**Kick-off: robotic total station for road and land-registry crews**

State road administrations and land registries are replacing two-person survey crews with one surveyor carrying a prism on a pole. They buy through framework tenders. We need a total station that measures angles and distance, finds the prism and follows it unattended. Plan for 3,000 a year.

What the tenders and crews ask for:

- Both axes slew at 180°/s. The instrument may be circled all day without unwinding, and the telescope turns right over for the second face.
- Horizontal and vertical angles, as the mean of two faces, are good to 5″.
- With the drives off, the instrument stays where it points. Someone forcing it round by hand must not break it.
- The telescope magnifies at least 25 times and focuses from 1.5 m to infinity.
- It fits the crews' tripods (5/8-11 UNC screw) and levels on a head that is 3° out. The instrument lifts out of its levelling base and goes back only one way round.
- It works in rain and road dust, IP65, from −20 to +50 °C.
- It weighs at most 6.5 kg with battery, and stands in the crews' transit case, 240 × 220 × 400 mm clear inside.
- It runs 4 hours on one battery, which is changed without tools. An outside supply can stay plugged in while the instrument turns.
- It has a touch screen, and real keys for wet hands.
- The sight that centres it over a ground mark can be readjusted at a regional depot without opening the sealed body. Tenders score repair time.

The works cost should stay under €4,500, with tools written off over five years. Processes and suppliers are open.

# The design

## What a walking prism asks of the axes

Slewing sizes the drives. I want 180°/s (3.14 rad/s) within 0.25 s, or 12.6 rad/s².

- **Pan:** about 4.1 kg turns (estimate). As a block of 200 × 130 mm its inertia is 4.1 × (0.20² + 0.13²)/12 = 0.019 kg m², which needs 0.24 N·m.
- **Tilt:** about 1.1 kg, 142 × 117 mm, gives 0.003 kg m² and 0.04 N·m.

The 5″ target sizes the bearings. The "stay put, but give way" target chooses the drive.

## Two uprights, one casting

| Choice | Taken | Rejected, and why |
|---|---|---|
| Telescope support | Two uprights, bearing lands 86 mm apart: 0.006 mm of play is 14″ | One arm with a 30 mm sleeve: the same play is 41″ |
| Frame | One die casting | Machined from a block of 137 × 151 × 206 mm: 11.5 kg of aluminium, most of it cut away |
| Drive | Ring-shaped ultrasonic motor on the axis | Geared motor: 6,000 rpm needs 200:1, and 0.01 mm of backlash at 25 mm radius is 83″ |
| | | Direct magnetic motor: needs current or a separate brake to hold |

A €90,000 frame die over 15,000 frames would add €6 each, so the cost aim favours casting.

The telescope's swing radius is about 75 mm, and the floor between the uprights lies 80.5 mm below the tilt axis, so it turns right over. The tilt motor fills the right upright; encoder and slip ring fill the left. On one side they would stack 52 mm deep instead of 30.

## A motor that is also brake and clutch

A piezo ring sends a travelling wave round a bronze stator of 60 mm. A lined friction ring is pressed on its teeth by a 120 N wave washer. With friction of 0.2 at 28 mm radius the joint holds 120 × 0.2 × 0.028 = 0.67 N·m without power, and slips above that.

| Axis | Needed | Motor, rated / peak | Left at rated torque |
|---|---|---|---|
| Pan | 0.24 N·m | 0.40 / 0.65 N·m | 0.16 N·m for seal and bearing drag |
| Tilt | 0.04 N·m | 0.40 / 0.65 N·m | 0.36 N·m |

There is no reducer. Both axes use the same case, stator, friction ring and carrier, which serves the cost aim. Three pins key each friction ring, so the wave washer carries no torque.

## Journals that still turn in frost

Journals of 20 mm run with 0.006 mm of play. An aluminium sleeve on a 420 steel trunnion would shrink 12.5 × 10⁻⁶ × 20 × 40 = 0.010 mm more than the trunnion between +20 and −20 °C, and seize. Each sleeve is therefore of its shaft's own steel. Only these small pieces are hardened and ground.

The tilt lands are 3 mm long, so they don't bind on a small offset between the uprights. The pan sleeve guides over only 25 mm, where its play alone would allow about 50″. A 51104 thrust bearing under the shaft's flange must keep it square. It carries 120 N of preload and 40 N of weight, and begins to unload at 160 × 13.75/2 = 1,100 N·mm, which means the turning mass standing 27 mm off the axis; its real offset has yet to be taken from the model.

Each glass code disc has two opposed read heads. A disc 0.01 mm off centre reads about 79″ wrong at 26 mm radius, and the mean of opposed heads cancels that.

## Telescope

The objective (f 70) and a negative focusing lens (f −70), 37 mm apart as reckoned in air, give 70 × 70/37 = 132 mm. With an eyepiece of 4.4 mm that is 30×. From infinity to 1.5 m the lens moves about 5 mm, and it has 8 mm. A brass helix of 1.5 mm pitch moves it on three pillars; a spring on each keeps it on one thread flank.

A splitter behind the objective sends returning light up to the range receiver and tracking camera. The outgoing laser leaves by a small prism on the front glass, on the line of sight.

## Levelling base

Three footscrews stand on a 62.5 mm radius, 108 mm apart, and move 5 mm each way. In the worst direction that levels 10/108, or 5.3°. Slit nuts take up their play.

A clamp ring holds the instrument's three feet with a 200 N spring. At friction 0.15 and 28 mm radius, 200 N plus 48 N of weight resist 1.0 N·m, above the pan drive's 0.65. An off-centre pin lets the instrument in one way only.

## Keeping rain out

Covers close on 1 mm foam strips in 0.7 mm rebates, a squeeze of 30 %. Their screws have O-rings under the heads. Shaft seals run on the trunnions. Between base and alidade an endless lip seal runs inside the frame's skirt.

## Pieces, materials and processes

| Pieces | Material and process | What this asks of the shape |
|---|---|---|
| Frame, telescope core, base housing, tribrach body, base plate | Aluminium A380, die cast | Draft, even walls, pads left for machining |
| Pan shaft and sleeve | 42CrMo4, turned, hardened, ground | Plain round journals |
| Trunnions, tilt sleeves | Stainless 420, turned, hardened, ground | Short lands |
| Encoder hub | Stainless 420, turned | Grows nearly like its glass disc |
| Stators | Phosphor bronze, turned, slotted, ground | Flat faces |
| Motor cases, carriers, friction rings, lid, lens cells | Aluminium 6061-T6, turned | Seats cut in one chucking |
| Footscrews, feet, pillars, handle studs | Stainless 303, turned | A knurl, driver slot or cross hole to turn them by |
| Nuts, bushes, focus helix | Brass C360, turned | Fine threads |
| Covers, doors, caps, panel shells, handle, knobs | PC-ABS, moulded | About 2 mm walls, screw bosses |
| Latch hooks | Acetal, moulded | Sliding face |
| Clamp ring, ring cover, lock fork | Stainless 304, laser cut | Flat, with one bend at most |
| Spring plate | Spring steel 301, laser cut | Flat |
| Optical benches, head plates | Aluminium 5052, laser cut and tapped | Flat |
| Key mat, trigger key; lip seal | Silicone; NBR; pressed | Thin webs |

Bought: lenses, prisms, code discs, read heads, slip rings, thrust bearings, display with computer, radio, laser, receiver, camera, tilt sensor and battery.

## Leads that never wind up

Everything that crosses an axis ends at an eight-way slip ring, except the pan stator's lead: that stator turns with the alidade, so its lead rises through the hollow shaft. The outside supply enters a socket on the fixed base and reaches the alidade through the pan slip ring.

## Assembly and depot service

1. Build the tribrach and the pan unit, then screw the frame to the pan shaft through holes in its floor, which are plugged afterwards.
2. Fit the plummet, then lower the finished telescope between the uprights.
3. Pass the trunnions in from outside: their 37.2 mm flanges go through the 38 mm seats. Sleeves, motor and encoder follow.
4. Fit boards, side covers, battery, doors and panel. Plug all leads into the main board, close the rear cover, add the handle, and set the instrument into the tribrach with its lock open.

The main board's sockets face the rear cover, so four screws give access. The plummet's centring screws lie under its pull-off eye ring.

## Check against the brief

| Target | Verdict |
|---|---|
| Distance, finding and following the prism | Not shown: receiver, camera and search sensor are in the model, but their reach and the control that follows the prism have still to be worked out and tried |
| 180°/s | To be tested: pan has 0.16 N·m left at rated torque, or 2.7 N of drag at the lip seal; if frost makes it drag more, its lip must be thinner |
| Endless turning, second face | Met: slip rings on both axes, 75 mm of swing over a floor 80.5 mm down |
| 5″ | To be tested, after an error budget: play allows the tilt axis 14″ unless weight keeps its trunnions seated, and the short pan sleeve relies on its thrust bearing, whose run-out the tilt sensor must correct |
| Holds unpowered, yields by hand | To be tested: 0.67 N·m assumes friction of 0.2, only 3 % above peak torque; should friction be lower, the wave washer must press harder |
| 25×, 1.5 m | Met: 30×, with travel to spare |
| Tripod, 3° | Met: 5/8-11 UNC, 5.3° |
| Lifts out, returns one way | Met: the 3 mm pin has only one hole |
| IP65, −20 to +50 °C | To be tested; how warm 11 W make the closed body at +50 °C must be reckoned first |
| 6.5 kg | Met: 5.7 kg |
| Transit case | Met: about 213 × 190 mm, 360 high with the footscrews fully out |
| 4 hours | Missed in frost, met at +20 °C with a new battery: four cells of 3.4 Ah give 7.2 V × 6.8 Ah/11 W = 4.5 h, where cells of 3 Ah would give 3.9 h. At −20 °C the 4 × 11 = 44 Wh needed are 90 % of the battery's 49 Wh, more than such cells can be counted on to give. A larger battery that gives 44 Wh even then and when worn, and a left cover and battery door to fit it beside the latch, have still to be worked out; the model doesn't have them |
| Battery without tools, outside supply | Met: a hand latch; a socket on the fixed base, whose supply passes through the pan slip ring |
| Touch screen and keys | Met: 4 inch, 24 keys |
| Centring sight adjusted from outside | Met: four set screws under the eye ring. Repair times are not yet measured |
| €4,500 | Not costed; shared motor pieces, die castings, mouldings and few ground parts serve it, but a priced parts list for 3,000 a year must settle it |

Trade-offs I accept: pointing straight up, the grip covers 11 mm of the 38 mm aperture, and steep upward sights by eye need a diagonal eyepiece. The optics also need hand adjustment: a chosen shim, a tilting mirror and centred reticles.

design.py (build123d, millimetres) builds the pieces and their assembly, and ends with product, the parts list, where each made piece names the folder of its shop programs. Part 1 of 5:

FILE: design.py
"""Robotic total station on its tribrach. The alidade stands square to the axes; the tribrach is turned under it."""

import math
from functools import cache
from typing import NamedTuple

from build123d import *


# ---- Axes
SEAT_Z = 48.5
AXIS_Z = SEAT_Z + 192.5
PAN = 25  # the alidade is turned so far from the tribrach's lock
SHRUNK = 0.3  # the smallest corner radius that an inset outline keeps
DRAFT = 1.5
WALL = 2.2  # mouldings
CAST = 3.2  # die castings
STRIP_W, STRIP_T, REBATE, LIP = 1.5, 1, 0.7, 0.8  # foam sealing strip, squeezed by 30 % in a rebate behind a lip
DOOR_STRIP_T, DOOR_GLAND = 2, 1.4  # the doors' thicker strip keeps 25 % of squeeze when the latch's play is taken up
PLUNGER_L, PLUNGER_BALL, PLUNGER_IN = 6, 1.5, 0.25  # ball plunger M3: length, ball, and how deep the ball's centre lies in it

# ---- Tribrach
SCREW_R = 62.5
SCREW_TURNS = (210, 330, 90)
PLATE_SIDE, PLATE_TIP, PLATE_H = 47, 72.5, 12  # from the middle to a side and to a corner
PLATE_FLOOR, LEAF_Z, LEAF_T, TIP_Z = 8, 8.6, 0.8, 4
KNOB_D, KNOB_Z, KNOB_H, KNOB_FLUTES = 41, 15, 12, 36
BUSH_D, BUSH_SEAT, SET_SCREW_Z = 17.5, 14, 41
FOOT_NUT_D, FOOT_NUT_L, FOOT_NUT_TOP, FOOT_NUT_SLIT, DIMPLE = 11, 13, 44.5, 1, 0.5  # the slit nut in each bush, which its set screw closes
TIP_R, TIP_POCKET, TIP_FLOOR, VEE_L = 4, 13, 5.8, 3  # each footscrew's ball stands in a radial vee of 90 degrees
BODY_Z0, BODY_Z1, BODY_R = 35.5, 53, 52.5
BODY_SIDE, BODY_TIP, LABEL_PAD = 42.5, 73, 36
SEAT_D = 94
RING_Z, RING_T, RING_R, RING_HUB, RING_PLAY, HUB_STOCK = 43, 2, 37, 36, 0.3, 0.5  # clamp ring, and what is milled off the hub under it
CLAMP_WAVE = (44, 36.4, 0.6, 1.4, 4)  # its spring: outside, bore, strip, fitted height and waves
FOOT_R, FOOT_D, FOOT_NECK = 28, 10, 6  # three-foot tribrach joint
SEAT_KEY_R, SEAT_KEY_TURN = 41, 30  # the pin that lets the instrument in one way only
LOCK_THROW, LOCK_LEAN, TAB_Y = 3.8, 8, 41.5
LOCK_SWING = math.degrees(2 * math.asin(LOCK_THROW / (TAB_Y - RING_T / 2)))
LOCK_OPEN, LOCK_FLANGE_R, LOCK_FLANGE_T, DETENT_D = 180, 6.3, 3.4, 1.2
SAFETY_AT, SAFETY_SEAT, SAFETY_BACK, SAFETY_OUT = (10.6, -0.7), 7.8, 2, 6.5  # the screw that blocks the knob; how far it is backed out to free it, and to leave its thread
LEVEL_AT, LEVEL_D = (-63.5, -8), 20
LEVEL_FLOOR, LEVEL_PAD = 43.5, 0.8  # the level rocks on a squeezed pad under its three screws
LIFT, FOOTSCREW_PITCH, KNOB_FLOOR = 5, 0.75, 4.5
DRIVER_SLOT = (1.5, 0.8)  # width and depth

# ---- Ultrasonic motor, the same on both axes
CASE_D, CASE_H, CASE_FLOOR, CASE_THREAD, FINE = 67, 27.5, 4, 64, 0.75
PILOT_D, FLANGE_D, BOLT_R = 38, 53, 22.5
JOURNAL_D, JOURNAL_PLAY, STEP_D, STEP_FLAT, NUT_THREAD = 20, 0.006, 17, 7.4, 14
STATOR_D, STATOR_BORE, STATOR_H = 60, 52, 4.5
STATOR_SLOTS, SLOT_W, SLOT_DEEP = 45, 1, 1.5
WEB_T, STATOR_HUB, HUB_T, STATOR_PILOT, STATOR_BOLT_R = 0.7, 42, 2.5, 30, 18  # the stator's ring hangs on a thin web round its hub
WAVE_D, WAVE_BORE, WAVE_T, WAVE_H, WAVES = 61.6, 52.3, 0.3, 1.2, 6
ROTOR_H, LINING_T, PIEZO_T, STATOR_SEAT, CARRIER_T = 4.3, 0.3, 0.5, 1.5, 2.5
STACK_H = WAVE_H + ROTOR_H + LINING_T + STATOR_H + STATOR_SEAT
DRIVE_PIN_R, DRIVE_PIN_D, DRIVE_PIN_L, DRIVE_SLOT = 24.4, 3, 8, 3.05  # three pins key the friction ring, which is free to follow its spring
LEAD_R, LEAD_HOLE, TAIL_T = 24, 5, 0.15  # the lead is threaded before its contacts go into their plug
THRUST_D, THRUST_H, THRUST_BALL, THRUST_BALLS = 35, 10, 5.556, 13  # bearing 51104

# ---- Encoders and slip rings
DISC_D, DISC_T, DISC_UP, HUB_D = 58, 2, 8, 34
HEAD_PLATE_T, HEAD_R, HEAD_SCREW_R, HEAD_SCREW_Y, BRUSH_SCREW_Y = 3, 37.5, 33.5, 9, 6.5
BRUSH_TURN, LAMP_UP = 52, DISC_UP + DISC_T + 1.5
SLIP_D, SLIP_UP, SLIP_H, SLIP_WAYS = 42, 11, 8, 8

# ---- Pan joint
BASE_TOP = 55.5
CASE_Z = BASE_TOP + CASE_H
COLLAR_Z = 99
PAN_BEARING_Z = 97
DECK_Z, DECK_T, DECK_BOLT_R, DECK_PILOT = 122, 5, 12.5, 16
HOUSING_R0, HOUSING_R1, HOUSING_TOP, HOUSING_BOLT_R = 52, 60.5, 79, 41
SOCKET_TURN, SOCKET_Z, SOCKET_R = 15, 68, 62.5

# ---- Frame and side covers
FRAME_Z0, FRAME_Z1, FLOOR_Z, GAP = 91, 286, 160.5, 67
SEAM_TOP, SEAM_LEAN = 61.5, 2
COVER_FOOT = FRAME_Z0 + 0.15
SKIRT_R, BELL_R = 61, 43
SKIRT_BORE, LIP_SEAT, LIP_SHOULDER, LIP_BITE = 117.4, 111.6, 2, 0.5  # the lip seal's track, its seat and shoulder on the housing, and how far its lip is bent
NOSE_W, NOSE_TOP = 115, 159.5
REAR_W, REAR_TOP, REAR_Y = 100, 159.5, 61
BOSS_X = 43  # seat of the tilt sleeves
COVER_SCREWS = [(26, 277), (34, 201.5), (38.5, 100)]  # y to each side, z
PLUG_X, PLUG_UP = 42.3, 22
DOOR_OUT, DOOR_SPLIT, EAR_Y, EAR_Z = 17, 196.7, 19.5, 271
LATCH_Z, LATCH_H, LATCH_TRAVEL, LATCH_STEM = (231, 161), 17, 3, 7
HOOK_W, HOOK_TOP, HOOK_SEAT, HOOK_END = 8.4, -2.05, -3.3, -5.6  # width, and depths under the doors' land
HINGE_Z, HINGE_L, HINGE_OUT = (232, 146), 16, 3.4
BATTERY, BATTERY_X, BATTERY_Y, BATTERY_Z = (38, 40, 70), 56, 2, 140
BATTERY_KEY = (10, 16)  # a rib in the bay: how far off the middle, and how long
DIAL_Y, DIAL_Z, DIAL_D, DIAL_H, DIAL_X = -3.5, (177, 121), 37, 11.2, 98.6
JOG_SEAT = DIAL_X - 5.8
TRIGGER_AT, TRIGGER = (-29, 149.5), (10.5, 19)
TRIGGER_WEB, TRIGGER_BEAD, TRIGGER_GLAND = (2, 0.6), (1, 1.6), 1.3  # width and thickness of the key's free web and of its bead, which is pressed into a collar and squeezed there by the jog board
TRIGGER_RIM = TRIGGER_WEB[0] + TRIGGER_BEAD[0]
JOG_SCREWS = [(-30, TRIGGER_AT[1] - 15.5), (-30, TRIGGER_AT[1] + 15.5), (-17.7, TRIGGER_AT[1])]  # round the key
PLUMMET_Z, PLUMMET_TURN, PLUMMET_SEAT, PLUMMET_END = 136, 215, 80.5, 120
SCOOP_AT, SCOOP_D = (-79, -100), 109  # the cone that hollows the battery door's corner, for a finger on the plummet's ring
ANTENNA_AT, ANTENNA_TOP = (-72.5, 50, 258), 340

# ---- Tilt joint
SLEEVE_FLANGE, TRUNNION_BOLT_R, TRUNNION_PILOT = 4, 14.3, 14
SLEEVE_LAND, SEAL_D, SEAL_T = 3, 26, 4  # a short land does not bind on a trunnion that stands a little off its fellow; the shaft seal
CORE_GLAND, FRAME_GLAND = (18, 1.15), (40.8, 0.75)  # for the O-rings under trunnion and sleeve: across and deep
TILT_CASE_X = BOSS_X + SLEEVE_FLANGE
CARRIER_X = TILT_CASE_X + CASE_FLOOR + 4

# ---- Telescope
CORE_W, CORE_L, CORE_H, CORE_DIP = 60, 96, 56, 4.5
CAP_TOP = 58.5
CAP_SCREW = (25, 42.5)
RIB_X, RIB_Y, RIB_Z = 24.6, 10, 30
BULKHEAD_Y, SPLITTER, SPLITTER_L, SPLITTER_Y = -12, 32, 26, 5
CABLE_X, CABLE_HALF = -17, 6.3  # the way for leads and plugs, left of the splitter
SHELF_Z = -SPLITTER / 2
OBJECTIVE_END, EYE_X = 70, -8.5  # the telescope is 142 long
APERTURE, CELL_D, BARREL_D = 38, 45, 56
FOCUS_D, FOCUS_Y, FOCUS_L = 61.5, -48.6, 12.8
HELIX_D, HELIX_THREAD, HELIX_PITCH, FOCUS_TRAVEL = 43, 38, 1.5, 4
HELIX_WAVE = (46.5, 40, 0.3, 1.2)  # the spring that seats the helix on the bulkhead: outside, bore, strip and fitted height
PILLAR_R, PILLAR_TURNS, PILLAR_D, PILLAR_SHANK = 14, (72, 180, -72), 6, 6.5
FOCUS_SPRING_D, FOCUS_SPRING_WIRE = 7.5, 0.45  # one on each pillar keeps the lens cell on one flank of its thread
SHIM_T = 0.5  # under the objective's cell; chosen on the collimator, so that infinity lies most of a turn off the stop
EYE_SCREWS = [(-1.5, -13), (-1.5, 13)]
EYE_PLATE_Y, EYE_PLATE_T, EYE_SPIGOT = -56, 3.5, 4
LAMP_Z, LASER_Y, BEAM_Z, BENCH_T = 42, 36.5, -26.5, 3
BACK_FOCUS, GLASS_INDEX, CUBE = 62, 1.517, 15  # the objective's, and the prisms' before the detectors

# ---- Control panel; its own x and y lie on its back, z toward the user
PANEL_LEAN, PANEL_FOOT = 23, (-96.9, 73.7)
PANEL_X0, PANEL_X1, PANEL_H, KEYPAD_X, KEYPAD_H = -67, 87, 93, 37, 99.5
BACK_H, BEZEL_H, KEYPAD_TOP = 8, 16, 17.3
WINDOW, WINDOW_AT = (88, 55.5), (-11, 46)
BEZEL_SCREWS = [(-59.5, 6), (33, 6), (80.5, 6), (-59.5, 87), (33, 87), (80.5, 93.5)]
BACK_SCREWS = [(x, y) for x in (-52, 52) for y in (28, 82)]
KEY_X, KEY_Y, KEY_PITCH, KEY_D = 50.3, 85, (10.8, 8.8), 6.6
ROUND_KEYS = [(KEY_X + i * KEY_PITCH[0], KEY_Y - k * KEY_PITCH[1]) for k in range(7) for i in range(3 if k < 6 else 1)]
ENTER_AT, CURSOR_AT, CURSOR_R, LAMP_AT = (KEY_X, 13.7), (66, 24.8), 7.2, (KEY_X, 23.4)
STYLUS_AT = (14.5, 4)
KEY_BOARD_Z, KEY_SCREWS = 8.45, [(43.8, 6), (72.5, 6), (43.8, 93), (72.5, 93)]

# ---- Handle
HANDLE_Z, HANDLE_SEAM, HANDLE_INNER, FOOT_TOP, HANDLE_TOP = FRAME_Z1, 61, 35, 302, 355
FOOT_BLEND = 1.2
KNEE_Z, KNEE_LEAN = 306, 9  # above the knee the seam leans inward
GRIP_Y, GRIP_Z = (-37, -8), (337.5, 352.5)
STUDS, STUD_NECK, STUD_HEAD = [(-48, 6), (49.5, 6)], 4.2, 9
FOOT_SCREWS = [(-17.5, 294), (17.5, 294)]  # screws in the right foot, pegs in the left
LEG_SCREWS = [(16, 311), (0, 345)]  # in the left leg, where a driver passes the right one
GRIP_SCREWS = [(-29, 346), (-14.5, 346)]
SENSOR_AT = (-47, 324)
BUTTON_AT, SLIDER_AT, SLIDER_TRAVEL = (-43.5, 347), (1.5, 310), 6
SLIDER_STEM, SLIDER_SCREW = (-3, 7), 0.5  # along its travel
UNHOOK, CONTACT_AT = 3.8, (-56.5, -8)  # the shift that frees both feet; the left foot's contacts
HANDLE_KEY = (46, -8)  # a pin that ends this shift, and keeps a reversed handle off
LOCK_SPRING_Y, LOCK_SPRING_Z, LOCK_SPRING_D, LOCK_SPRING_WIRE = (-13.4, -1.8), 296.8, 5, 0.5  # 2.6 N on the locked slider, close under its guide

# ---- Boards: length, width, and the mounting holes' distances
BOARD_T, SWITCH_H, KEY_GAP = 1.6, 2.1, 0.25
MAIN_BOARD, MAIN_HOLES, MAIN_NOTCH, MAIN_AT = (78, 52), (70, 42), (44, 8), (0, 50, (FRAME_Z0 + REAR_TOP) / 2)
DRIVE_BOARD, DRIVE_HOLES, DRIVE_AT = (66, 88), (56, 78), (50, 0, 150)
RANGE_BOARD, RANGE_HOLES, RANGE_Y, RANGE_SPACER = (54, 52), (39, 44), -12, 3
SENSOR_SCREWS, SENSOR_X = [(-17, 188), (17, 188)], 42
RADIO_SCREWS, RADIO_Y = [(-38, 118), (38, 118)], -51
USB_AT, USB_X = (6, 213.5), 82.5
CABLE_WAY, JOG_BOARD_X = (14, 140), JOG_SEAT - 6.5
MAIN_PLUGS = {"battery": (-28, 6), "tilt ring": (-15, 6), "panel": (-4, 6), "drive": (8, 6), "power key": (19, 6), "radio": (28, 6),
              "upper head": (-24, -4), "lower head": (-15.5, -4), "level": (-7, -4), "handle": (1.5, -4), "pan ring": (14, -4)}
DRIVE_PLUGS = {"main": (-8, -10), "jog": (-22, -10), "pan": (27.3, -26.5), "tilt": (27.3, 26.5)}
RANGE_PLUGS = {"ring": (-10, -21.5), "camera": (2, -21.5), "guide": (11.5, -21.5), "laser": (-12, 22), "receiver": (-4.5, 22), "filter": (3, 22), "emitter": (10.5, 22),
               "modulation": (-23, 13), "mixer": (-23, 6)}
KEY_PLUG, POWER_PLUG, JOG_PLUG = (56, 50), (56, 40), (4, 0)

PITCH = {2: 0.4, 2.5: 0.45, 3: 0.5, 4: 0.7, 5: 0.8}
SIDE, FRONT = Plane.YZ, Plane.XZ  # sketch planes: (y, z) along +x, and (x, z) along -y
UP, DOWN, LEFT, RIGHT, FORE, AFT = (0, 0, 1), (0, 0, -1), (-1, 0, 0), (1, 0, 0), (0, -1, 0), (0, 1, 0)
CUT, KEEP = Mode.SUBTRACT, Mode.INTERSECT
PANEL = Plane((0, *PANEL_FOOT), RIGHT, (0, -math.cos(math.radians(PANEL_LEAN)), math.sin(math.radians(PANEL_LEAN))))


# ======== Sketches and features

def tan(degrees):
    return math.tan(math.radians(degrees))


def polar(r, degrees):
    return r * math.cos(math.radians(degrees)), r * math.sin(math.radians(degrees))


def spun(x, y, degrees):
    return polar(x, degrees)[0] - polar(y, degrees)[1], polar(x, degrees)[1] + polar(y, degrees)[0]


def circle_of(r, count, first=0):
    return [polar(r, first + 360 * k / count) for k in range(count)]


def corners(x, y):
    return [(-x, -y), (x, -y), (x, y), (-x, y)]


def oblong(x0, x1, y0, y1, r=0):
    return [(x0, y0, r), (x1, y0, r), (x1, y1, r), (x0, y1, r)]


def centred(w, h, r=0, at=(0, 0)):
    return oblong(at[0] - w / 2, at[0] + w / 2, at[1] - h / 2, at[1] + h / 2, r)


def arrow(length, wide, turn, at=(0, 0)):
    """The moulded triangle that shows which way a knob or latch goes."""
    return [(at[0] + spun(x, y, turn)[0], at[1] + spun(x, y, turn)[1], SHRUNK) for x, y in ((length / 2, 0), (-length / 2, wide / 2), (-length / 2, -wide / 2))]


def outline(points, inset=0):
    """A face through corners (x, y) or (x, y, radius); a negative radius is a chamfer. inset moves every side inward."""
    spots = [Vector(p[0], p[1]) for p in points]
    hand = math.copysign(1, sum(a.cross(b).Z for a, b in zip(spots, spots[1:] + spots[:1])))
    ends = []
    for k, point in enumerate(points):
        before, after = (spots[k] - spots[k - 1]).normalized(), (spots[(k + 1) % len(spots)] - spots[k]).normalized()
        corner = spots[k] + Vector(0, 0, hand).cross(before + after) * (inset / (1 + before.dot(after)))
        r, turn = point[2] if len(point) > 2 else 0, math.atan2(before.cross(after).Z, before.dot(after))
        if r > 0:
            r = max(r - inset * math.copysign(1, turn * hand), SHRUNK)
            leg = r * math.tan(abs(turn) / 2)
            ends.append((corner - before * leg, corner + (after - before).normalized() * r * (1 / math.cos(turn / 2) - 1), corner + after * leg))
        else:
            ends.append((corner + before * r, None, corner - after * r))
    edges = []
    for (start, middle, end), following in zip(ends, ends[1:] + ends[:1]):
        if (end - start).length > 1e-6:
            edges.append(Edge.make_line(start, end) if middle is None else Edge.make_three_point_arc(start, middle, end))
        if (following[0] - end).length > 1e-6:
            edges.append(Edge.make_line(end, following[0]))
    return Face(Wire(edges))


def prism(points, z0, z1, draft=0, plane=Plane.XY, inset=0, mode=Mode.ADD):
    """The outline from z0 to z1 above the plane, narrowing by the draft angle."""
    first = plane.offset(z0) * outline(points, inset)
    if not draft:
        return extrude(first, z1 - z0, dir=plane.z_dir, mode=mode)
    return loft([first, plane.offset(z1) * outline(points, inset + abs(z1 - z0) * tan(draft))], ruled=True, mode=mode)


def block(x0, x1, y0, y1, z0, z1, mode=Mode.ADD):
    return prism(oblong(x0, x1, y0, y1), z0, z1, mode=mode)


def soften(part, way, radius):
    """Rounds the rim of the flat face that looks along way."""
    fillet(max(part.faces().filter_by(GeomType.PLANE), key=lambda f: f.normal_at().dot(Vector(way)) * f.area).edges(), radius)


def turned(profile, at=(0, 0, 0), way=UP, mode=Mode.ADD):
    """A profile of (radius, height) revolved about the line from at along way."""
    plane = Plane(at, z_dir=way)
    return revolve(plane * (FRONT * outline(profile)), Axis(at, way), mode=mode)


def post(at, way, d, length, draft=0, mode=Mode.ADD):
    """A round boss or pin from at along way, narrowing by the draft angle."""
    return turned([(0, 0), (d / 2, 0), (d / 2 - length * tan(draft), length), (0, length)], at, way, mode)


def driver_slot(z, way=1):
    """A slot across the end face at z, which looks up (1) or down (-1)."""
    return block(-30, 30, -DRIVER_SLOT[0] / 2, DRIVER_SLOT[0] / 2, z, z - way * DRIVER_SLOT[1], CUT)


def band(points, z0, z1, outer, inner, plane=Plane.XY):
    """A frame between two insets of an outline."""
    with BuildPart(mode=Mode.PRIVATE) as frame:
        prism(points, z0, z1, plane=plane, inset=outer)
        prism(points, z0, z1, plane=plane, inset=inner, mode=CUT)
    return frame.part


REBATE_BAND, STRIP_BAND = (LIP, LIP + STRIP_W + 0.2), (LIP + 0.1, LIP + STRIP_W + 0.1)


def ring(bore, d, z0, z1, edge=0):
    return [(bore / 2, z0, -edge), (d / 2, z0, -edge), (d / 2, z1, -edge), (bore / 2, z1, -edge)]


def fluted(d, count, wide, deep):
    """A grip: a circle with so many flutes."""
    land = 180 / count - math.degrees(wide / d)
    edges = []
    for k in range(count):
        turn = 360 * k / count
        edges.append(Edge.make_three_point_arc(*(polar(d / 2, turn + side * land) for side in (-1, 0, 1))))
        edges.append(Edge.make_three_point_arc(polar(d / 2, turn + land), polar(d / 2 - deep, turn + 180 / count), polar(d / 2, turn + 360 / count - land)))
    return Face(Wire(edges))


def grip(d, z0, z1, count, wide, deep):
    """A fluted drum with one degree of draft."""
    taper = 2 * abs(z1 - z0) * tan(1)
    return loft([Pos(0, 0, z0) * fluted(d, count, wide, deep), Pos(0, 0, z1) * fluted(d - taper, count, wide + 0.6 * taper, deep)], ruled=True)


def flatted(d, flat):
    """A circle with one flat, so far from its centre toward +x."""
    half = math.sqrt(d * d / 4 - flat * flat)
    return Face(Wire([Edge.make_three_point_arc((flat, half), (-d / 2, 0), (flat, -half)), Edge.make_line((flat, -half), (flat, half))]))


def flatted_seat(d, flat, z0, z1, turn=0):
    """A moulded seat for a flatted shaft: easy at its mouth, tight at its floor."""
    ease = (z1 - z0) * tan(0.55) / 2
    return loft([Pos(0, 0, z) * Rot(0, 0, turn) * flatted(d + 2 * more, flat + more) for z, more in ((z0, ease), (z1, -ease))], ruled=True, mode=CUT)


class Hole(NamedTuple):
    """A machined hole from at along way. kind: drill, ream, tap, sink (90 degrees), mill (flat floor) or bore (milled, then bored)."""

    kind: str
    at: tuple
    way: tuple
    d: float
    depth: float
    blind: bool = False
    fine: float = 0

    @property
    def pitch(self):
        return self.fine or PITCH[self.d]

    @property
    def core(self):
        return round(self.d - self.pitch, 2) if self.kind == "tap" else self.d

    @property
    def drilled(self):
        """How deep the drill's full diameter goes."""
        return self.depth + (2 * self.pitch if self.kind == "tap" and self.blind else 0)

    def profile(self):
        r, core = self.d / 2, self.core / 2
        if self.kind == "sink":
            return [(0, -0.5), (r + 0.5, -0.5), (0, r)]
        if not self.blind:
            return [(0, 0), (r, 0), (r, self.depth), (0, self.depth)]
        below = [(core, self.depth), (core, self.drilled)] if self.kind == "tap" else []
        return [(0, 0), (r, 0), (r, self.depth), *below, (0, self.drilled + core * tan(20))]


def machine(holes):
    """Cuts the holes out of the part that is being built."""
    if holes:
        add([turned(hole.profile(), hole.at, hole.way, Mode.PRIVATE) for hole in holes], mode=CUT)


def thread(male, d, pitch, z0, z1):
    return {"male": male, "d": d, "pitch": pitch, "from": [0, 0, z0], "to": [0, 0, z1]}


def tapped(holes):
    return [{"male": False, "d": h.d, "pitch": h.pitch, "from": list(h.at), "to": list(Vector(h.at) + Vector(h.way) * h.depth)} for h in holes if h.kind == "tap"]


def lathed(profile, holes=()):
    """A turned piece with its drilled holes."""
    with BuildPart() as piece:
        turned(profile)
        machine(holes)
    return piece.part


def slotted(profile, z, way=1):
    """A turned piece with a slot for a driver or a ring spanner."""
    with BuildPart() as piece:
        turned(profile)
        driver_slot(z, way)
    return piece.part


def drilled(blank, holes):
    """A casting or moulding with its machined holes."""
    with BuildPart() as piece:
        add(blank)
        machine(holes)
    return piece.part


def on(at, way=UP, x=None):
    """The place of a piece whose own z points along way."""
    return Plane(at, x, way).location if x else Plane(at, z_dir=way).location


# ======== Tribrach; the lock looks along -y

def trefoil(side, tip, r):
    """A triangle with a cut corner at each footscrew."""
    half = (side - tip / 2) / math.sin(math.radians(60))
    return [(*spun(tip, s * half, turn), r) for turn in SCREW_TURNS for s in (-1, 1)]


FOOTSCREWS = [polar(SCREW_R, turn) for turn in SCREW_TURNS]


def base_plate_room(wall=0):
    """The hollow under the base plate, between its bosses."""
    with BuildPart() as room:
        prism(trefoil(PLATE_SIDE, PLATE_TIP, 7), -1, PLATE_FLOOR - 3 + wall, 4, inset=3.3 - wall)
        post((0, 0, -2), UP, 32, 9, -4, CUT)
        for turn in SCREW_TURNS:
            prism([spun(x, y, turn) for x, y in ((0, -1.1), (53, -1.1), (53, -30), (90, -30), (90, 30), (53, 30), (53, 1.1), (0, 1.1))], -2, 7, -4, mode=CUT)
    return room.part


@cache
def base_plate_casting():
    with BuildPart() as plate:
        prism(trefoil(PLATE_SIDE, PLATE_TIP, 7), 0, PLATE_H, 2)
        chamfer(plate.edges().group_by(Axis.Z)[-1], 0.6)
        prism(trefoil(PLATE_SIDE, PLATE_TIP, 7), PLATE_FLOOR, PLATE_H + 1, -4, inset=2.9, mode=CUT)
        post((0, 0, PLATE_FLOOR), UP, 40, LEAF_Z - PLATE_FLOOR, 10)
        add(base_plate_room(), mode=CUT)
        for turn in SCREW_TURNS:  # it stands on its corners
            prism([spun(x + PLATE_SIDE - 2, y, turn + 60) for x, y in corners(3.5, 39)], -0.2, 0.8, 20, mode=CUT)
        post((0, 0, -1), UP, 22.2, 11, 2.5, CUT)
        for x, y in FOOTSCREWS:
            post((x, y, PLATE_H), DOWN, TIP_POCKET - 0.4, PLATE_H - TIP_FLOOR - 0.4, 4, CUT)
    return plate.part


BASE_PLATE_HOLES = [Hole("tap", (0, 0, LEAF_Z), DOWN, 24, LEAF_Z, fine=1), *[Hole("mill", (x, y, PLATE_FLOOR + 0.5), DOWN, TIP_POCKET, PLATE_FLOOR + 0.5 - TIP_FLOOR) for x, y in FOOTSCREWS]]
VEE_Z = TIP_Z + TIP_R - TIP_R * math.sqrt(2)
VEE_ENDS = [[(*polar(SCREW_R + s * VEE_L / 2, turn), VEE_Z) for s in (-1, 1)] for turn in SCREW_TURNS]


def vee_section(r):
    """A vee from above, so high over its root."""
    ends = [Edge.make_three_point_arc((s * VEE_L / 2, -s * r), (s * (VEE_L / 2 + r), 0), (s * VEE_L / 2, s * r)) for s in (-1, 1)]
    return Pos(SCREW_R, 0, VEE_Z + r) * Face(Wire([*ends, *(Edge.make_line(ends[0] @ end, ends[1] @ (1 - end)) for end in (0, 1))]))


def make_base_plate():
    with BuildPart() as plate:
        add(drilled(base_plate_casting(), BASE_PLATE_HOLES))
        for turn in SCREW_TURNS:
            loft([Rot(0, 0, turn) * vee_section(r) for r in (0.04, TIP_FLOOR + 0.2 - VEE_Z)], ruled=True, mode=CUT)
    return plate.part


def make_spring_plate():
    with BuildPart() as plate:
        prism(trefoil(PLATE_SIDE, PLATE_TIP, 7), 0, LEAF_T, inset=3.4)
        Cylinder(12.2, 5, mode=CUT)
        with Locations(*FOOTSCREWS):
            Cylinder(4.7, 5, mode=CUT)
    return plate.part


TRIPOD_NUT = [(15.875 / 2, 1 - LEAF_Z, -0.6), (12, 1 - LEAF_Z, -0.6), (12, -1.8), (11.3, -1.8), (11.3, 0), (35, 0), (35, 1.6, -0.6), (15, 2.4), (14, 10, -1), (15.875 / 2, 10, -0.6)]
TRIPOD_NUT_HOLES = [Hole("drill", (x, y, 0), UP, 4, 2.2) for x, y in (polar(27, 50), polar(27, 130))]  # for a pin spanner
COLLAR_H = LEAF_Z - TIP_Z + 0.3  # bends the spring plate, which then holds the tip down with 30 N
FOOTSCREW_L = FOOT_NUT_TOP + LIFT - TIP_Z  # the washer on its end meets the nut at full lift
FOOTSCREW = [(0, 0), (TIP_R * tan(30), 0, TIP_R), (TIP_R * tan(30) + 2.6 / tan(60), 2.6), (6, 2.9), (6, COLLAR_H), (4.25, COLLAR_H), (4.25, 16.5, -0.3), (3.5, 16.5), (3.5, 18.5), (4, 18.5),
             (4, FOOTSCREW_L, -0.6), (1, FOOTSCREW_L), (0, FOOTSCREW_L - 1.73)]
FOOTSCREW_HOLES = [Hole("tap", (0, 0, FOOTSCREW_L), DOWN, 3, 6.5, True)]
BUSH_TOP, BUSH_STEP, CAP_THREAD, CAP_PITCH = BODY_Z1 - BODY_Z0 - 0.2, FOOT_NUT_TOP - BODY_Z0, 12, 0.5
BUSH = [(FOOT_NUT_D / 2, -11, -0.3), (BUSH_D / 2, -11, -0.4), (BUSH_D / 2, 0), (BUSH_SEAT / 2 - 0.01, 0), (BUSH_SEAT / 2 - 0.01, BUSH_TOP, -0.3), (CAP_THREAD / 2, BUSH_TOP), (CAP_THREAD / 2, 13.5),
        (5.75, 13.5), (5.75, 12.5), (4.8, 12.5), (4.8, BUSH_STEP), (FOOT_NUT_D / 2, BUSH_STEP)]
BUSH_HOLES = [Hole("drill", (BUSH_SEAT / 2, 0, SET_SCREW_Z - BODY_Z0), LEFT, 3.2, 2)]  # the set screw passes, and keys the bush
FOOT_NUT = [(4, 0, -0.3), (FOOT_NUT_D / 2 - 0.01, 0), (FOOT_NUT_D / 2 - 0.01, FOOT_NUT_L, -0.3), (4, FOOT_NUT_L)]
FOOT_NUT_HOLES = [Hole("mill", (FOOT_NUT_D / 2, 0, FOOT_NUT_L + SET_SCREW_Z - FOOT_NUT_TOP), LEFT, 3.1, DIMPLE)]
BUSH_CAP = [(0, -3.6), (CAP_THREAD / 2, -3.6, -0.4), (CAP_THREAD / 2, -1.1), (5.6, -1.1), (5.6, 0), (7.6, 0), (7.6, 1.6, -0.4), (6.3, 1.6), (6.3, 6.6, 2.5), (0, 7.2)]
BUSH_CAP_HOLES = [Hole("drill", (0, 0, -3.6), UP, 9.5, 7.3, True)]  # room for the footscrew's end
TRIPOD_NUT_THREADS = [thread(False, 15.875, 2.309, 1 - LEAF_Z, 10), thread(True, 24, 1, 1 - LEAF_Z, -1.8)]  # inside 5/8-11 UNC, for the tripod's screw
FOOTSCREW_THREADS = [thread(True, 8, FOOTSCREW_PITCH, FOOTSCREW_L, 18.5)]
FOOT_NUT_THREADS = [thread(False, 8, FOOTSCREW_PITCH, FOOT_NUT_L, 0)]
BUSH_THREADS = [thread(False, CAP_THREAD, CAP_PITCH, BUSH_TOP, 13.5)]
BUSH_CAP_THREADS = [thread(True, CAP_THREAD, CAP_PITCH, -3.6, -1.1)]


def make_tripod_nut():
    return lathed(TRIPOD_NUT, TRIPOD_NUT_HOLES)


def make_footscrew():
    return lathed(FOOTSCREW, FOOTSCREW_HOLES)


def make_footscrew_bush():
    return lathed(BUSH, BUSH_HOLES)


def make_footscrew_nut():
    with BuildPart() as nut:
        turned(FOOT_NUT)
        block(-FOOT_NUT_SLIT / 2, FOOT_NUT_SLIT / 2, 0, FOOT_NUT_D, 0, FOOT_NUT_L, CUT)
        machine(FOOT_NUT_HOLES)
    return nut.part


def make_footscrew_cap():
    return lathed(BUSH_CAP, BUSH_CAP_HOLES)


def knob_moulding():
    with BuildPart() as knob:
        grip(KNOB_D, 0, KNOB_H - 1, KNOB_FLUTES, 2, 0.8)
        turned([(0, KNOB_H - 1), (KNOB_D / 2 - 1.1, KNOB_H - 1), (KNOB_D / 2 - 1.5, KNOB_H, 0.7), (10.8, KNOB_H), (10.4, KNOB_H + 0.6), (0, KNOB_H + 0.6)])
        turned([(11.3, 0), (17.4, 0), (17.1, KNOB_H - 2.4, 1), (11.6, KNOB_H - 2.4, 1)], mode=CUT)
        turned([(0, -3.5), (6.6, -3.5), (6.7, 0), (0, 0)])
        turned([(6.7, 0), (11.3, 0), (11.4, 2.6), (6.8, 2.6)], mode=CUT)
        turned([(0, -3.5), (4.05, -3.5), (3.95, KNOB_FLOOR), (9, KNOB_FLOOR), (9.2, KNOB_H + 1), (0, KNOB_H + 1)], mode=CUT)
    return knob.part


KNOB_HOLES = [Hole("drill", (0, 0, -3.5), UP, 8.4, 3.5 + KNOB_FLOOR)]  # pressed on the footscrew's knurl


def make_footscrew_knob():
    return drilled(knob_moulding(), KNOB_HOLES)


def body_edge():
    """The tribrach body from above: three lobes, a bulge between each two, and the level's lobe."""
    half = (BODY_SIDE - BODY_TIP / 2) / math.sin(math.radians(60))
    points = []
    for turn in SCREW_TURNS:
        lobe = [Vector(BODY_TIP, s * half).rotate(Axis.Z, turn) for s in (-1, 1)]
        bulge = [Vector(x, y).rotate(Axis.Z, turn + 60) for x, y in ((BODY_SIDE, -34), (BODY_R, -18), (BODY_R, 18), (BODY_SIDE, 34))]
        points += [(p.X, p.Y, r) for p, r in zip(lobe + bulge, (4.5, 4.5, 14, 14, 14, 14))]
    return [(-77, -19, 9), *points[1:-2], (*points[-2][:2], 6), (-77, 2, 11)]


FEET = circle_of(FOOT_R, 3, 90)
RING_SCREWS = circle_of(12.5, 3, 30)
LEVEL_SCREWS = [(LEVEL_AT[0] + x, LEVEL_AT[1] + y) for x, y in circle_of(6.5, 3)]
LOCK_Y = 46  # the lock's inner seat
LOCK_MID = -LOCK_Y + LOCK_FLANGE_T / 2  # the plane of its stop pin and detent
SEAT_KEY = polar(SEAT_KEY_R, SEAT_KEY_TURN)
SAFETY_X, SAFETY_UP = spun(*SAFETY_AT, -LOCK_LEAN)


def body_room(wall=0):
    with BuildPart() as room:
        prism(body_edge(), BODY_Z0 - 1, RING_Z + RING_T + RING_PLAY + wall, 3.5, inset=3 - wall)
        post((0, 0, RING_Z + RING_T), UP, CLAMP_WAVE[0] + 0.8, CLAMP_WAVE[3] + wall, 4)
        for x, y in FOOTSCREWS:
            post((x, y, BODY_Z0 - 2), UP, 18.5 - 2 * wall, 16, -3, CUT)
        post((*LEVEL_AT, 40 + wall), UP, 25.5 - 2 * wall, 10, -3, CUT)
        prism(oblong(-7.5, 7.5, -60, -LOCK_Y - 0.1, 2), BODY_Z0 - 2, 50, -0.5, mode=CUT)
        for s in (-1, 1):  # the lock's stop pin meets these lugs
            prism(oblong(*sorted((s * (LOCK_FLANGE_R + 0.4), s * 10.5)), -60, LOCK_MID + 1.3, 0.6), BODY_Z0 + 1.03, 50, -0.6, mode=CUT)
        post((0, 0, RING_Z - RING_PLAY - HUB_STOCK), UP, RING_HUB - 0.4, 6, -1, CUT)
    return room.part


@cache
def tribrach_body_casting():
    with BuildPart() as body:
        prism(body_edge(), BODY_Z0, BODY_Z1, DRAFT)
        chamfer(body.edges().group_by(Axis.Z)[-1], 0.7)
        prism(oblong(-LABEL_PAD / 2, LABEL_PAD / 2, -BODY_R, 2.6 - BODY_R, 0.8), BODY_Z0, BODY_Z1 - 0.8, DRAFT)
        add(body_room(), mode=CUT)
        prism(oblong(-14, 14, -BODY_R, -BODY_R + 3, 1), BODY_Z0, BODY_Z0 - 2.5, 5)
        prism(oblong(-7.5, 7.5, -BODY_R, -LOCK_Y - 0.1, 2), BODY_Z0, BODY_Z0 - 6.5, 1.5)
        prism(oblong(5, 14, -BODY_R, -BODY_R + 3, 1), BODY_Z0, BODY_Z0 - 5.5, 1.5)  # takes the safety screw
        post((0, 0, SEAT_Z + 0.4), UP, SEAT_D - 1.2, 6, -4, CUT)
        post((*LEVEL_AT, LEVEL_FLOOR), UP, LEVEL_D + 0.2, 11, -3, CUT)
        post((0, 0, 50), DOWN, 15, 9, 4, CUT)  # the plummet looks through it
        for x, y in FOOTSCREWS:
            post((x, y, BODY_Z1 + 1), DOWN, BUSH_SEAT - 0.5, 20, 2.2, CUT)
    return body.part


def set_screw_ways():
    """The axes that the set screws point to, and their way: one closes each nut, and the left lobe has a second on its bush."""
    return [(Vector(x, y, SET_SCREW_Z), -Vector(*polar(1, turn))) for (x, y), turn in [*zip(FOOTSCREWS, SCREW_TURNS), (FOOTSCREWS[0], 270)]]


TRIBRACH_BODY_HOLES = [
    Hole("mill", (0, 0, BODY_Z1), DOWN, SEAT_D, BODY_Z1 - SEAT_Z),
    *[Hole("bore", (x, y, BODY_Z1), DOWN, BUSH_SEAT, BODY_Z1 - BODY_Z0) for x, y in FOOTSCREWS],
    *[Hole("drill", (x, y, SEAT_Z), DOWN, FOOT_D + 0.3, 3.6) for x, y in FEET],
    *[Hole("tap", (x, y, SEAT_Z), DOWN, 3, 6.3) for x, y in RING_SCREWS],
    Hole("mill", (0, 0, RING_Z - RING_PLAY - HUB_STOCK), UP, RING_HUB + 1, HUB_STOCK),  # sets the clamp ring's height from the seat
    Hole("drill", (*SEAT_KEY, SEAT_Z), DOWN, 4, 3.6),
    Hole("tap", (0, LOCK_MID, SEAT_Z), DOWN, 3, 3.3),  # for the detent
    Hole("drill", (SAFETY_X, -BODY_R, BODY_Z0 + SAFETY_UP), AFT, 3, 3.1),
    *[Hole("drill", (x, y, LEVEL_FLOOR), DOWN, 2.3, 3.6) for x, y in LEVEL_SCREWS],
    *[Hole("tap", tuple(at - way * 11.3), tuple(way), 3, 6) for at, way in set_screw_ways()],
    Hole("ream", (0, -BODY_R, BODY_Z0), AFT, 7, BODY_R - LOCK_Y + 0.1),
]


def make_tribrach_body():
    return drilled(tribrach_body_casting(), TRIBRACH_BODY_HOLES)


RING_COVER_T, LABEL_T = 1.5, 0.5
TAB_W, TAB_DOWN = 11, 11  # the clamp ring's fork


def clamp_ring_flat(length):
    """The ring with its three keyholes and a forked tongue that ends so far from the middle."""
    with BuildSketch() as flat:
        Circle(RING_R)
        with Locations((LOCK_THROW, 0)):
            Rectangle(TAB_W, length, align=(Align.CENTER, Align.MAX))
        Circle(RING_HUB / 2, mode=CUT)
        for turn in (90, 210, 330):
            SlotArc(Edge.make_three_point_arc(*(polar(FOOT_R, turn + LOCK_SWING * k) for k in (-0.1, 0.5, 1))), FOOT_NECK + 0.5, mode=CUT)
            with Locations(polar(FOOT_R, turn + LOCK_SWING)):
                Circle(FOOT_D / 2 + 0.4, mode=CUT)
        with Locations((LOCK_THROW, 2 - RING_R)):
            Rectangle(3.3, 30, align=(Align.CENTER, Align.MAX), mode=CUT)
    return flat.sketch


def make_clamp_ring():
    bend = TAB_Y - 2 * RING_T
    with BuildPart() as clamp:
        extrude(clamp_ring_flat(bend), RING_T)
        fork = [(-bend, 0), (-bend, RING_T), (-TAB_Y, RING_T, 2 * RING_T), (-TAB_Y, -TAB_DOWN), (RING_T - TAB_Y, -TAB_DOWN), (RING_T - TAB_Y, 0, RING_T)]
        for s in (-1, 1):
            prism(fork, LOCK_THROW + s * 1.65, LOCK_THROW + s * TAB_W / 2, plane=SIDE)
    return clamp.part


def make_ring_cover():
    with BuildPart() as cover:
        turned(ring(15, 44, 0, RING_COVER_T))
        with Locations(*RING_SCREWS):
            Cylinder(1.7, 5, mode=CUT)
    return cover.part


def make_lock_label():
    with BuildPart() as label:
        prism(centred(30, 10.5, 1.5), 0, LABEL_T)
    return label.part


LOCK_FLAT, LOCK_FLAT_Z = 2.4, 7
LOCK_SPINDLE = [(0, -LOCK_FLANGE_T), (LOCK_FLANGE_R, -LOCK_FLANGE_T, -0.3), (LOCK_FLANGE_R, 0), (3.48, 0), (3.48, LOCK_FLAT_Z - 0.6), (3.3, LOCK_FLAT_Z), (3.3, 14.5, -0.5), (0, 14.5)]  # knurled under the knob
LOCK_SPINDLE_HOLES = [Hole("drill", (LOCK_THROW, 0, -LOCK_FLANGE_T), UP, 2.5, LOCK_FLANGE_T + 0.2, True)]
LOCK_RIM_HOLES = [Hole("drill", (-LOCK_FLANGE_R, 0, -LOCK_FLANGE_T / 2), RIGHT, 2, 4.6, True),  # for the stop pin, and the detent's two seats
                  *[Hole("drill", (0, s * LOCK_FLANGE_R, -LOCK_FLANGE_T / 2), (0, -s, 0), DETENT_D, 1, True) for s in (-1, 1)]]


def make_lock_spindle():
    with BuildPart() as spindle:
        turned(LOCK_SPINDLE)
        block(LOCK_FLAT, 5, -5, 5, LOCK_FLAT_Z, 15, CUT)
        machine(LOCK_SPINDLE_HOLES + LOCK_RIM_HOLES)
    return spindle.part


LEVER = [(-15, -5.5, 3), (15, -5.2, 3), (15, 4, 3), (-6, 7, 20), (-15, 6, 3)]


def make_lock_knob():
    with BuildPart() as knob:
        prism(LEVER, 0, 10, 3)
        soften(knob, UP, 1.5)
        prism(arrow(6.5, 5, -90), 9.7, 10.1, -20, mode=CUT)
        with BuildPart(mode=CUT):
            prism(LEVER, 0, 8, 3, inset=1.6)
            post((0, 0, -1), UP, 10.4, 10, -1, CUT)
            prism(centred(6.6, 14, 1, SAFETY_AT), -1, 9, -0.6, mode=CUT)
        flatted_seat(6.58, LOCK_FLAT - 0.01, 0, 8.1, LOCK_LEAN)
        post((*SAFETY_AT, SAFETY_SEAT), UP, 5.3, 3, -1, CUT)
        post((*SAFETY_AT, 0), UP, 3.5, 5, 0.55, CUT)  # for a heat-set insert
        post((*SAFETY_AT, 0), UP, 2.9, SAFETY_SEAT, 0.55, CUT)
    return knob.part


# ======== The ultrasonic motor, its case and the encoder, as both axes have them

CASE_BORE = CASE_THREAD - 0.8
DRIVE_PINS, STATOR_BOLTS = circle_of(DRIVE_PIN_R, 3), circle_of(STATOR_BOLT_R, 4, 45)
MOTOR_CASE = [(PILOT_D / 2, 0, -0.3), (CASE_D / 2 - 0.025, 0, -0.5), (CASE_D / 2 - 0.025, CASE_H, -0.4), (CASE_THREAD / 2, CASE_H), (CASE_THREAD / 2, CASE_H - 6), (CASE_BORE / 2, CASE_H - 6),
              (CASE_BORE / 2, 11), (31, 10), (31, CASE_FLOOR), (PILOT_D / 2, CASE_FLOOR)]
MOTOR_CASE_HOLES = [*[Hole("drill", (x, y, 0), UP, 3.4, CASE_FLOOR) for x, y in circle_of(BOLT_R, 4, 45)], *[Hole("ream", (x, y, 0), UP, DRIVE_PIN_D, CASE_FLOOR) for x, y in DRIVE_PINS]]
STATOR = [(STATOR_PILOT / 2, 0), (STATOR_D / 2, 0), (STATOR_D / 2, 2), (STATOR_D / 2 - 1, STATOR_H), (STATOR_BORE / 2, STATOR_H), (STATOR_BORE / 2, HUB_T), (STATOR_PILOT / 2, HUB_T)]
STATOR_HOLES = [Hole("drill", (x, y, HUB_T), DOWN, 2.7, HUB_T) for x, y in STATOR_BOLTS]
KEY_BORE, KEY_LEDGE = 44, 2.1  # the friction ring's inner flange, over the heads of the case's screws
FRICTION_RING = [(STATOR_BORE / 2, 0, -0.3), (WAVE_D / 2, 0, -0.3), (WAVE_D / 2, ROTOR_H, -0.3), (KEY_BORE / 2, ROTOR_H), (KEY_BORE / 2, KEY_LEDGE), (STATOR_BORE / 2, KEY_LEDGE)]
SLOT_END = DRIVE_PIN_R + DRIVE_PIN_D / 2 + 0.1


def stator_seat(z, way):
    """From the face at z: the boss that the stator's hub is screwed on, with its pilot."""
    pilot = STATOR_PILOT / 2 - 0.02
    return [(STATOR_HUB / 2, z), (STATOR_HUB / 2, z + way * STATOR_SEAT), (pilot, z + way * STATOR_SEAT), (pilot, z + way * (STATOR_SEAT + 1), -0.3), (12.5, z + way * (STATOR_SEAT + 1))]


CARRIER = [(7, 0), (WAVE_D / 2, 0, -0.3), (WAVE_D / 2, CARRIER_T), *stator_seat(CARRIER_T, 1), (12.5, CARRIER_T), (7, CARRIER_T)]
CARRIER_HOLES = [Hole("drill", (0, LEAD_R, CARRIER_T), DOWN, LEAD_HOLE, CARRIER_T), *[Hole("ream", (x, y, CARRIER_T), DOWN, DRIVE_PIN_D, CARRIER_T) for x, y in DRIVE_PINS],
                 *[Hole("tap", (x, y, CARRIER_T + STATOR_SEAT), DOWN, 2.5, CARRIER_T + STATOR_SEAT) for x, y in STATOR_BOLTS]]
SPIGOT_H = CASE_H - CASE_FLOOR - 4 - CARRIER_T - STACK_H
MOTOR_LID = [(6, 3), (12.5, 3), *stator_seat(0, -1)[::-1], (CASE_THREAD / 2, 0, -0.5), (CASE_THREAD / 2, SPIGOT_H - 1.5),
             (31.4, SPIGOT_H - 1.5), (31.4, SPIGOT_H), (CASE_D / 2, SPIGOT_H), (CASE_D / 2, SPIGOT_H + 2.5, -0.5), (6, SPIGOT_H + 2.5)]
MOTOR_LID_HOLES = [*[Hole("drill", (x, y, 0), UP, LEAD_HOLE, SPIGOT_H + 2.5) for x, y in circle_of(LEAD_R, 2, 90)],  # for the lead, and for a pin spanner
                   *[Hole("tap", (x, y, -STATOR_SEAT), UP, 2.5, 6.3, True) for x, y in STATOR_BOLTS]]
ENCODER_HUB = [(7, 0), (22, 0, -0.3), (22, 3), (HUB_D / 2 - 0.02, 3), (HUB_D / 2 - 0.02, 14, -0.5), (14.5, 14), (14.5, CARRIER_T), (7, CARRIER_T)]  # of a steel that grows like its glass disc
MOTOR_CASE_THREADS = [thread(False, CASE_THREAD, FINE, CASE_H, CASE_H - 6)]
MOTOR_LID_THREADS = [thread(True, CASE_THREAD, FINE, 0, SPIGOT_H - 1.5)]
DRIVE_BORE = (STEP_D + 0.05, STEP_FLAT + 0.04)  # with the flat that takes a shaft's step


def make_motor_case():
    return lathed(MOTOR_CASE, MOTOR_CASE_HOLES)


def make_stator():
    with BuildPart() as stator:
        turned(STATOR)
        turned(ring(STATOR_HUB, STATOR_BORE, WEB_T, STATOR_H), mode=CUT)
        machine(STATOR_HOLES)
        with Locations((0, 0, STATOR_H)), PolarLocations((STATOR_D + STATOR_BORE) / 4, STATOR_SLOTS):
            Box(6, SLOT_W, 2 * SLOT_DEEP, mode=CUT)
    return stator.part


def make_friction_ring():
    with BuildPart() as rotor:
        turned(FRICTION_RING)
        for turn in (0, 120, 240):
            prism([(*spun(x, y, turn), r) for x, y, r in oblong(KEY_BORE / 2 - 3, SLOT_END, -DRIVE_SLOT / 2, DRIVE_SLOT / 2, DRIVE_PIN_D / 2)], 0, ROTOR_H, mode=CUT)
    return rotor.part


def make_lining():
    """Bonded to the friction ring, and lapped flat on it against its stator's ground teeth."""
    return lathed(ring(STATOR_BORE + 1, STATOR_D - 2, 0, LINING_T))


def make_piezo_ring():
    """Its back is free; a flex tail brings both phases, the sensing sector and their return to the lead."""
    with BuildPart() as piezo:
        turned(ring(STATOR_BORE, STATOR_D, 0, PIEZO_T))
        block(LEAD_R - 2, STATOR_BORE / 2 + 1, -3, 3, PIEZO_T - TAIL_T, PIEZO_T)
    return piezo.part


def make_carrier():
    with BuildPart() as carrier:
        turned(CARRIER)
        extrude(flatted(*DRIVE_BORE), CARRIER_T, dir=UP, mode=CUT)
        machine(CARRIER_HOLES)
    return carrier.part


def make_motor_lid():
    return lathed(MOTOR_LID, MOTOR_LID_HOLES)

def make_encoder_hub():
    with BuildPart() as hub:
        turned(ENCODER_HUB)
        extrude(flatted(*DRIVE_BORE), CARRIER_T, dir=UP, mode=CUT)
    return hub.part


HEAD_SCREWS = [spun(HEAD_SCREW_R, s * HEAD_SCREW_Y, turn) for turn in (0, 180) for s in (-1, 1)]
BRUSH_SCREWS = [spun(HEAD_SCREW_R, s * BRUSH_SCREW_Y, BRUSH_TURN) for s in (-1, 1)]
HEAD_PLATE_HOLES = [Hole("tap", (x, y, HEAD_PLATE_T), DOWN, 2.5, HEAD_PLATE_T) for x, y in HEAD_SCREWS + BRUSH_SCREWS]


def head_plate_flat():
    with BuildSketch() as flat:
        Circle(28)
        RectangleRounded(2 * HEAD_R, 26, 3)
        with Locations(Rot(0, 0, BRUSH_TURN) * Pos(HEAD_R / 2, 0)):
            RectangleRounded(HEAD_R, 20, 3)
        Circle(PILOT_D / 2 + 0.15, mode=CUT)
        with PolarLocations(BOLT_R, 4, 45):
            Circle(1.7, mode=CUT)
    return flat.sketch


def make_head_plate():
    with BuildPart() as plate:
        extrude(head_plate_flat(), HEAD_PLATE_T)
        machine(HEAD_PLATE_HOLES)
    return plate.part


def shaft_end(z, way):
    """From the journal's shoulder at z: the step with its flat, a relief, and the nut's thread."""
    relief = NUT_THREAD / 2 - 0.6
    return [(STEP_D / 2, z), (STEP_D / 2, z + way * (CARRIER_T - 0.2), -0.3), (relief, z + way * (CARRIER_T - 0.2)), (relief, z + way * 3.6), (NUT_THREAD / 2, z + way * 3.6), (NUT_THREAD / 2, z + way * 7.5, -0.5)]


def shaft_thread(z, way):
    return thread(True, NUT_THREAD, FINE, z + way * 7.5, z + way * 3.6)


# ======== Pan joint and the instrument's base but for the housing

RUNNING = (JOURNAL_D - JOURNAL_PLAY) / 2  # journal and sleeve are ground as a pair
SEATED = PILOT_D / 2 - 0.015
SLEEVE_NOSE, COLLAR, RACE = -11, COLLAR_Z - CASE_Z, PAN_BEARING_Z - CASE_Z
PAN_SLEEVE = [(JOURNAL_D / 2, SLEEVE_NOSE, -0.3), (13.5, SLEEVE_NOSE, -0.5), (13.5, -CASE_FLOOR), (PILOT_D / 2 - 0.06, -CASE_FLOOR, -0.5), (PILOT_D / 2 - 0.06, 0), (FLANGE_D / 2, 0, -0.3), (FLANGE_D / 2, 5), (17, 5),
              (17, COLLAR - 5), (FLANGE_D / 2, COLLAR - 5), (FLANGE_D / 2, COLLAR, -0.3), (SEATED, COLLAR), (SEATED, COLLAR + HEAD_PLATE_T, -0.3), (THRUST_D / 2 + 0.3, COLLAR + HEAD_PLATE_T),
              (THRUST_D / 2 + 0.3, RACE), (JOURNAL_D / 2, RACE, -0.5)]
PAN_SLEEVE_HOLES = [Hole("tap", (x, y, z), way, 3, 5) for x, y in circle_of(BOLT_R, 4, 45) for z, way in ((0, UP), (COLLAR, DOWN))]
SHAFT_Z = PAN_BEARING_Z + THRUST_H
CLIP, PAN_STEP, HUB_TOP = CASE_Z + SLEEVE_NOSE - 0.1 - SHAFT_Z, CASE_Z - CASE_FLOOR - STACK_H - SHAFT_Z, DECK_Z - SHAFT_Z
PAN_SHAFT = [(5, HUB_TOP + 3, -0.3), (DECK_PILOT / 2 - 0.015, HUB_TOP + 3, -0.5), (DECK_PILOT / 2 - 0.015, HUB_TOP), (HUB_D / 2 - 0.02, HUB_TOP, -0.5), (HUB_D / 2 - 0.02, 3), (22, 3), (22, 0, -0.3),
             (RUNNING, 0), (RUNNING, CLIP), (9.5, CLIP), (9.5, CLIP - 1.3), (RUNNING, CLIP - 1.3), (RUNNING, PAN_STEP), *shaft_end(PAN_STEP, -1), (5, PAN_STEP - 7.5, -0.3)]
DECK_BOLTS = circle_of(DECK_BOLT_R, 3, PLUMMET_TURN + 60)
PAN_SHAFT_HOLES = [Hole("tap", (x, y, HUB_TOP), DOWN, 4, 8.5, True) for x, y in DECK_BOLTS]
PAN_SHAFT_THREADS = [shaft_thread(PAN_STEP, -1)]


def make_pan_sleeve():
    return lathed(PAN_SLEEVE, PAN_SLEEVE_HOLES)


def make_pan_shaft():
    with BuildPart() as shaft:
        turned(PAN_SHAFT)
        block(STEP_FLAT, 12, -8, 8, PAN_STEP - CARRIER_T, PAN_STEP, CUT)
        machine(PAN_SHAFT_HOLES)
    return shaft.part


RISE = BASE_TOP - SEAT_Z
BOTTOM_PLATE = [(5, 0), (SEAT_D / 2 - 0.05, 0, -0.6), (SEAT_D / 2 - 0.05, 4.8), (HOUSING_R0, 4.8, -0.3), (HOUSING_R0, RISE), (31.4, RISE), (31.4, RISE + 1.5), (CASE_THREAD / 2, RISE + 1.5),
                (CASE_THREAD / 2, RISE + 5, -0.5), (25, RISE + 5, -1), (25, 5), (7.05, 5), (7.05, 3), (5, 3)]
HOUSING_BOLTS, HOUSING_HEAD = circle_of(HOUSING_BOLT_R, 3, 90), 3.3  # tightened last, when the motor case has centred the housing
BOTTOM_PLATE_HOLES = [*[Hole("tap", (x, y, 0), UP, 4, 7.5, True) for x, y in FEET], Hole("drill", (*SEAT_KEY, 0), UP, 3, 3.8, True),
                      *[hole for x, y in HOUSING_BOLTS for hole in (Hole("mill", (x, y, 0), UP, 6.5, HOUSING_HEAD), Hole("drill", (x, y, HOUSING_HEAD), UP, 3.4, RISE - HOUSING_HEAD))]]
NECK = SEAT_Z - RING_Z
INSTRUMENT_FOOT = [(0, -NECK - 3.5), (FOOT_D / 2, -NECK - 3.5, -1.2), (FOOT_D / 2, -NECK - 0.75), (3.6, -NECK), (FOOT_NECK / 2, -NECK), (FOOT_NECK / 2, RING_T + RING_PLAY - NECK),
                   (FOOT_D / 2, RING_T + RING_PLAY - NECK), (FOOT_D / 2, 0), (1.55, 0), (1.55, 1.2), (2, 1.2), (2, 6.3, -0.4), (0, 6.3)]  # the clamp ring rides up its cone of 28 degrees
BOTTOM_PLATE_THREADS = [thread(True, CASE_THREAD, FINE, RISE + 5, RISE + 1.5)]
FOOT_THREADS = [thread(True, 4, PITCH[4], 6.3, 1.2)]


def make_bottom_plate():
    return lathed(BOTTOM_PLATE, BOTTOM_PLATE_HOLES)


def make_instrument_foot():
    return slotted(INSTRUMENT_FOOT, INSTRUMENT_FOOT[0][1], -1)


HOUSING_H = HOUSING_TOP - BASE_TOP
HOUSING_STRIP = (46, 46 + STRIP_W)  # the radii of the seal in its floor
HOUSING = [(CASE_D / 2 - 0.8, 0), (HOUSING_STRIP[0] - 0.2, 0), (HOUSING_STRIP[0] - 0.1, REBATE), (HOUSING_STRIP[1] + 0.1, REBATE), (HOUSING_STRIP[1] + 0.2, 0),
           (HOUSING_R0 + 0.3, 0), (55.4, 5, 12), (HOUSING_R1 - 0.3, 19, 20), (HOUSING_R1, HOUSING_H), (56.7, HOUSING_H), (56.3, HOUSING_H + 5), (54.6, HOUSING_H + 5), (53.8, 13), (50, 3, 2), (CASE_D / 2 - 0.6, 3)]
HOUSING_BOSSES, SOCKET_UP = [spun(x, y, -SOCKET_TURN) for x, y in HOUSING_BOLTS], SOCKET_Z - BASE_TOP  # its own x points to the socket
HOUSING_HOLES = [Hole("bore", (0, 0, 3), DOWN, CASE_D, 3),  # in one set-up with the lip seal's seat
                 *[Hole("tap", (x, y, 8), DOWN, 3, 8) for x, y in HOUSING_BOSSES], Hole("mill", (SOCKET_R + 1, 0, SOCKET_UP), LEFT, 15.4, 1), Hole("tap", (SOCKET_R, 0, SOCKET_UP), LEFT, 12, 13, fine=1)]


def socket_core(mode=CUT):
    return post((SOCKET_R + 1, 0, SOCKET_UP), LEFT, 10.4, 7.6, 2.5, mode)


@cache
def housing_casting():
    with BuildPart() as housing:
        turned(HOUSING)
        for x, y in HOUSING_BOSSES:
            post((x, y, 2), UP, 7.6, 6, 4)
        prism(oblong(54.5, SOCKET_R + 0.6, -9.3, 9.3, 1), HOUSING_H, 4, 0.6)
        socket_core()
    return housing.part


def make_housing_seal():
    return lathed(ring(2 * HOUSING_STRIP[0], 2 * HOUSING_STRIP[1], REBATE - STRIP_T, REBATE))


def make_base_housing():
    with BuildPart() as housing:
        add(drilled(housing_casting(), HOUSING_HOLES))
        turned(ring(LIP_SEAT, SKIRT_BORE, HOUSING_H + LIP_SHOULDER, HOUSING_H + 6), mode=CUT)
    return housing.part


LIP_HEEL, LIP_TIP = LIP_SEAT / 2 + 1, SKIRT_BORE / 2 + LIP_BITE
LIP_SEAL = [(LIP_SEAT / 2 - 0.1, 0), (LIP_HEEL, 0), (LIP_HEEL, 1.5), (LIP_TIP - 0.75, -1), (LIP_TIP, -0.5), (LIP_HEEL + 0.1, 3), (LIP_SEAT / 2 - 0.1, 3)]


def make_lip_seal():
    """An endless ring on the housing's rim; its lip sheds water outward, and runs in the bore of the frame's skirt."""
    return lathed(LIP_SEAL)


# ======== Tilt joint

TILT_STEP = CARRIER_X - CORE_W / 2
TRUNNION_BOLTS = circle_of(TRUNNION_BOLT_R, 4, 45)
